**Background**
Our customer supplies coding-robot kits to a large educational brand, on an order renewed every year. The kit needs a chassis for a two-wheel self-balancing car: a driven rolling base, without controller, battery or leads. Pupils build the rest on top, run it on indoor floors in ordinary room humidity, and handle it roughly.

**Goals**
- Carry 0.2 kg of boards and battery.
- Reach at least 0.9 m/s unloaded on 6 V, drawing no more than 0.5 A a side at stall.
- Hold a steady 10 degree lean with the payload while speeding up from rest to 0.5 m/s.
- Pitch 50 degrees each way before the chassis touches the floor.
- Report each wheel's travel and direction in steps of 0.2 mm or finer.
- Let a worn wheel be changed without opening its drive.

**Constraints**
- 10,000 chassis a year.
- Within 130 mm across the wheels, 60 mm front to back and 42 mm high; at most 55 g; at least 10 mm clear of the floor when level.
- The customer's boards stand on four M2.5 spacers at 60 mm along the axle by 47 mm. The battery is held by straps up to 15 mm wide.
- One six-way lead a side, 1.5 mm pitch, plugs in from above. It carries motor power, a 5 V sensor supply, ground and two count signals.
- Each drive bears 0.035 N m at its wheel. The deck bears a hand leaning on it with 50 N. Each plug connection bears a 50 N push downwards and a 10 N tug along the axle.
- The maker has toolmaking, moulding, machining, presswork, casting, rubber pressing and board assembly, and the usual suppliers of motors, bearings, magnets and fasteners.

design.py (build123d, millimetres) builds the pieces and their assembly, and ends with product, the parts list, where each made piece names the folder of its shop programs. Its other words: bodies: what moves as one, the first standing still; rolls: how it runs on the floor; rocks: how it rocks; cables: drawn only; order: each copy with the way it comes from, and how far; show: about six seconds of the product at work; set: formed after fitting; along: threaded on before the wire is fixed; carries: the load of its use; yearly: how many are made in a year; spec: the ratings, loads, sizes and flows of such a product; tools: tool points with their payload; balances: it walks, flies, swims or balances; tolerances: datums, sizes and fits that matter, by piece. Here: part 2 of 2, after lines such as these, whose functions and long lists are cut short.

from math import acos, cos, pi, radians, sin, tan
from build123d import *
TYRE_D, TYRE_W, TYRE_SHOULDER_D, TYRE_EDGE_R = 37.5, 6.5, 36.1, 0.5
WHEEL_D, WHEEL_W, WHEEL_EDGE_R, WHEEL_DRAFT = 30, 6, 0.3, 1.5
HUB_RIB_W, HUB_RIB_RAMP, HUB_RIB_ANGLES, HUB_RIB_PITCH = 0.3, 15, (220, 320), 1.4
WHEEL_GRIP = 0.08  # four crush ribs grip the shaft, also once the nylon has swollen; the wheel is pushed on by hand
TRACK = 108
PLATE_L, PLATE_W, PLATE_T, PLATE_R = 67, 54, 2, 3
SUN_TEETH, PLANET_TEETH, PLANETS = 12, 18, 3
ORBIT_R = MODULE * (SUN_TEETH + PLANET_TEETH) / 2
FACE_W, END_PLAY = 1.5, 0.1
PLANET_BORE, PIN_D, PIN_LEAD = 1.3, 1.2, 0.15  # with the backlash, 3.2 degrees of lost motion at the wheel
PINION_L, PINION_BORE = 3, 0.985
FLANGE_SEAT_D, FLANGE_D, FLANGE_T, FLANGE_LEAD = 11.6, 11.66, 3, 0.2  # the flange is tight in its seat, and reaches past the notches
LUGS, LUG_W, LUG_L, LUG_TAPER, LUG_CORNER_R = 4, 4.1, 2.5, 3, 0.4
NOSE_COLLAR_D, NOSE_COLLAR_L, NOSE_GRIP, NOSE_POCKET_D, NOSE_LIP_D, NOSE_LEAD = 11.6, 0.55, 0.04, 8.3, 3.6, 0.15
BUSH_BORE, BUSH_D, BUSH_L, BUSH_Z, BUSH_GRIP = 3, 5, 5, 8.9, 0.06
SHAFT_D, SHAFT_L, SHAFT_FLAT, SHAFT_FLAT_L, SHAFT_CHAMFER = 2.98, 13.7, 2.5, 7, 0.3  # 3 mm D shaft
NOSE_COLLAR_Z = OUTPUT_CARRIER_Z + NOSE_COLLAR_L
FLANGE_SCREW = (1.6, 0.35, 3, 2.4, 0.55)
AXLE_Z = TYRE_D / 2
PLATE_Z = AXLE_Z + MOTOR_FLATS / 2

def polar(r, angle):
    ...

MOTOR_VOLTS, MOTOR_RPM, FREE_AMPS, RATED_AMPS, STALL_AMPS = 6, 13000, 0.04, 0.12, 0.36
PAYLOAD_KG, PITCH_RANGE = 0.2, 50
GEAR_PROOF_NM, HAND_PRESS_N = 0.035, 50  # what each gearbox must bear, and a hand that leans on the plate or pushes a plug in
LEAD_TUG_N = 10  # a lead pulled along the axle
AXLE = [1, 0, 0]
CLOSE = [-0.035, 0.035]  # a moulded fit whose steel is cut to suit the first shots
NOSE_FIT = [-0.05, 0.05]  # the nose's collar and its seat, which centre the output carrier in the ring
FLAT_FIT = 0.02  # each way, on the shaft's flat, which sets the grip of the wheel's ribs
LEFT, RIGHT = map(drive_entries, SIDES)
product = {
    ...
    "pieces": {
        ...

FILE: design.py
        "Flange screw": {"bought": "JCIS 10-70 small-head pan screw M1.6x3, thread lock", "material": "steel", "finish": "zinc steel", "grams": 0.06, "threads": [
            {"male": True, "d": FLANGE_SCREW[0], "pitch": FLANGE_SCREW[1], "from": [0, 0, 0], "to": [0, 0, -FLANGE_SCREW[2]]}]},
    },
    "bodies": {"chassis": ["Plate-1"], **LEFT["bodies"], **RIGHT["bodies"]},
    **{key: LEFT[key] + RIGHT[key] for key in ("joins", "joints", "couples", "drives")},
    "order": [{"put": ["Plate-1"]}, *LEFT["order"], *RIGHT["order"]],
    "balances": True,
    "rolls": {"along": [0, 1, 0], "wheels": [["left wheel", "Tyre-1"], ["right wheel", "Tyre-2"]]},
    # The body pitches about the axle, and stays upright only under power
    "rocks": {"axis": AXLE, "centre": [0, 0, AXLE_Z], "range": [-PITCH_RANGE, PITCH_RANGE]},
    # The buyer's boards and battery stand on spacers above the plate; their weight is put on its top face
    "tools": [{"on": "Plate-1", "at": [0, 0, PLATE_Z + PLATE_T], "payload_kg": PAYLOAD_KG}],
    "carries": [{"on": ["Plate-1"], "newtons": PAYLOAD_KG * 9.81}],
    # The chassis is sold without leads: controller, H-bridges, switch and battery are the buyer's and plug into the two sockets.
    # Motor rail, 6 V, at most 0.33 A a side at stall: H-bridge - socket pins 1 and 6 - board tracks, one through the fuse - motor terminals.
    # Sensor rail, 5 V, 10 mA a side: controller - socket pins 2 and 5 - both Hall latches.
    # Encoder channels A and B: Hall latches with 10k pull-ups - socket pins 3 and 4 - the controller's counter inputs.
    "cables": [],
    "show": [
        {"move": {"rock": 25}, "seconds": 0.6}, {"move": {"roll": -20, "rock": -15}, "seconds": 0.8},
        {"move": {"roll": 130, "rock": 15}, "seconds": 2}, {"move": {"roll": 0, "rock": -8}, "seconds": 2},
        {"move": {"rock": 0}, "seconds": 0.6}],
    # The pressed bores, the flat under the wheel, the seats that centre pinion and output carrier in the ring, and the planets on their pins
    "tolerances": {
        "Sun pinion": {"features": [{"at": [0, 0, PINION_L / 2], "size": [0, 0.005]}]},
        "Wheel": {"features": [{"at": [*polar((SHAFT_D - WHEEL_GRIP) / 2, HUB_RIB_ANGLES[0]), -WHEEL_W / 4], "size": CLOSE}]},
        "Output shaft": {"features": [{"at": [0, SHAFT_FLAT - SHAFT_D / 2, SHAFT_L - SHAFT_FLAT_L / 2], "place": FLAT_FIT}]},
        "Motor flange": {"features": [{"at": [0, 0, FLANGE_T / 2], "size": [-0.04, 0.04]}, {"at": [*polar(FLANGE_D / 2, 65), LUG_L], "size": [-0.05, 0.05]}]},
        "Gearbox housing": {"features": [{"at": [FLANGE_SEAT_D / 2, 0, FLANGE_T], "size": [-0.05, 0.05]},
                                         {"at": [(NOSE_COLLAR_D - NOSE_GRIP) / 2, 0, NOSE_COLLAR_Z - NOSE_LEAD], "size": NOSE_FIT}]},
        "Gearbox nose": {"features": [{"at": [0, 0, BUSH_Z + BUSH_L / 2], "size": [-0.04, 0.04]},
                                      {"at": [NOSE_COLLAR_D / 2, 0, NOSE_COLLAR_Z - NOSE_LEAD], "size": NOSE_FIT}]},
        "Planet": {"features": [{"at": [0, 0, FACE_W / 2], "size": CLOSE}]},
        **{carrier: {"features": [{"at": [*polar(ORBIT_R + PIN_D / 2, 360 / PLANETS * k), -FACE_W / 2], "size": CLOSE} for k in range(PLANETS)]}
           for carrier in ("First carrier", "Output carrier")}},
    "spec": {"size": [TRACK + TYRE_W, PLATE_W, TYRE_D], "grams": 46, "volts": MOTOR_VOLTS,
             "loads": [*({"joint": drive["joint"], "newton_metres": GEAR_PROOF_NM} for drive in LEFT["drives"] + RIGHT["drives"]),
                       *({"on": copy, "newtons": HAND_PRESS_N, "way": [0, 0, -1]} for copy in ("Plate-1", "Socket-1")),
                       {"on": "Socket-1", "newtons": LEAD_TUG_N, "way": AXLE}]},
}
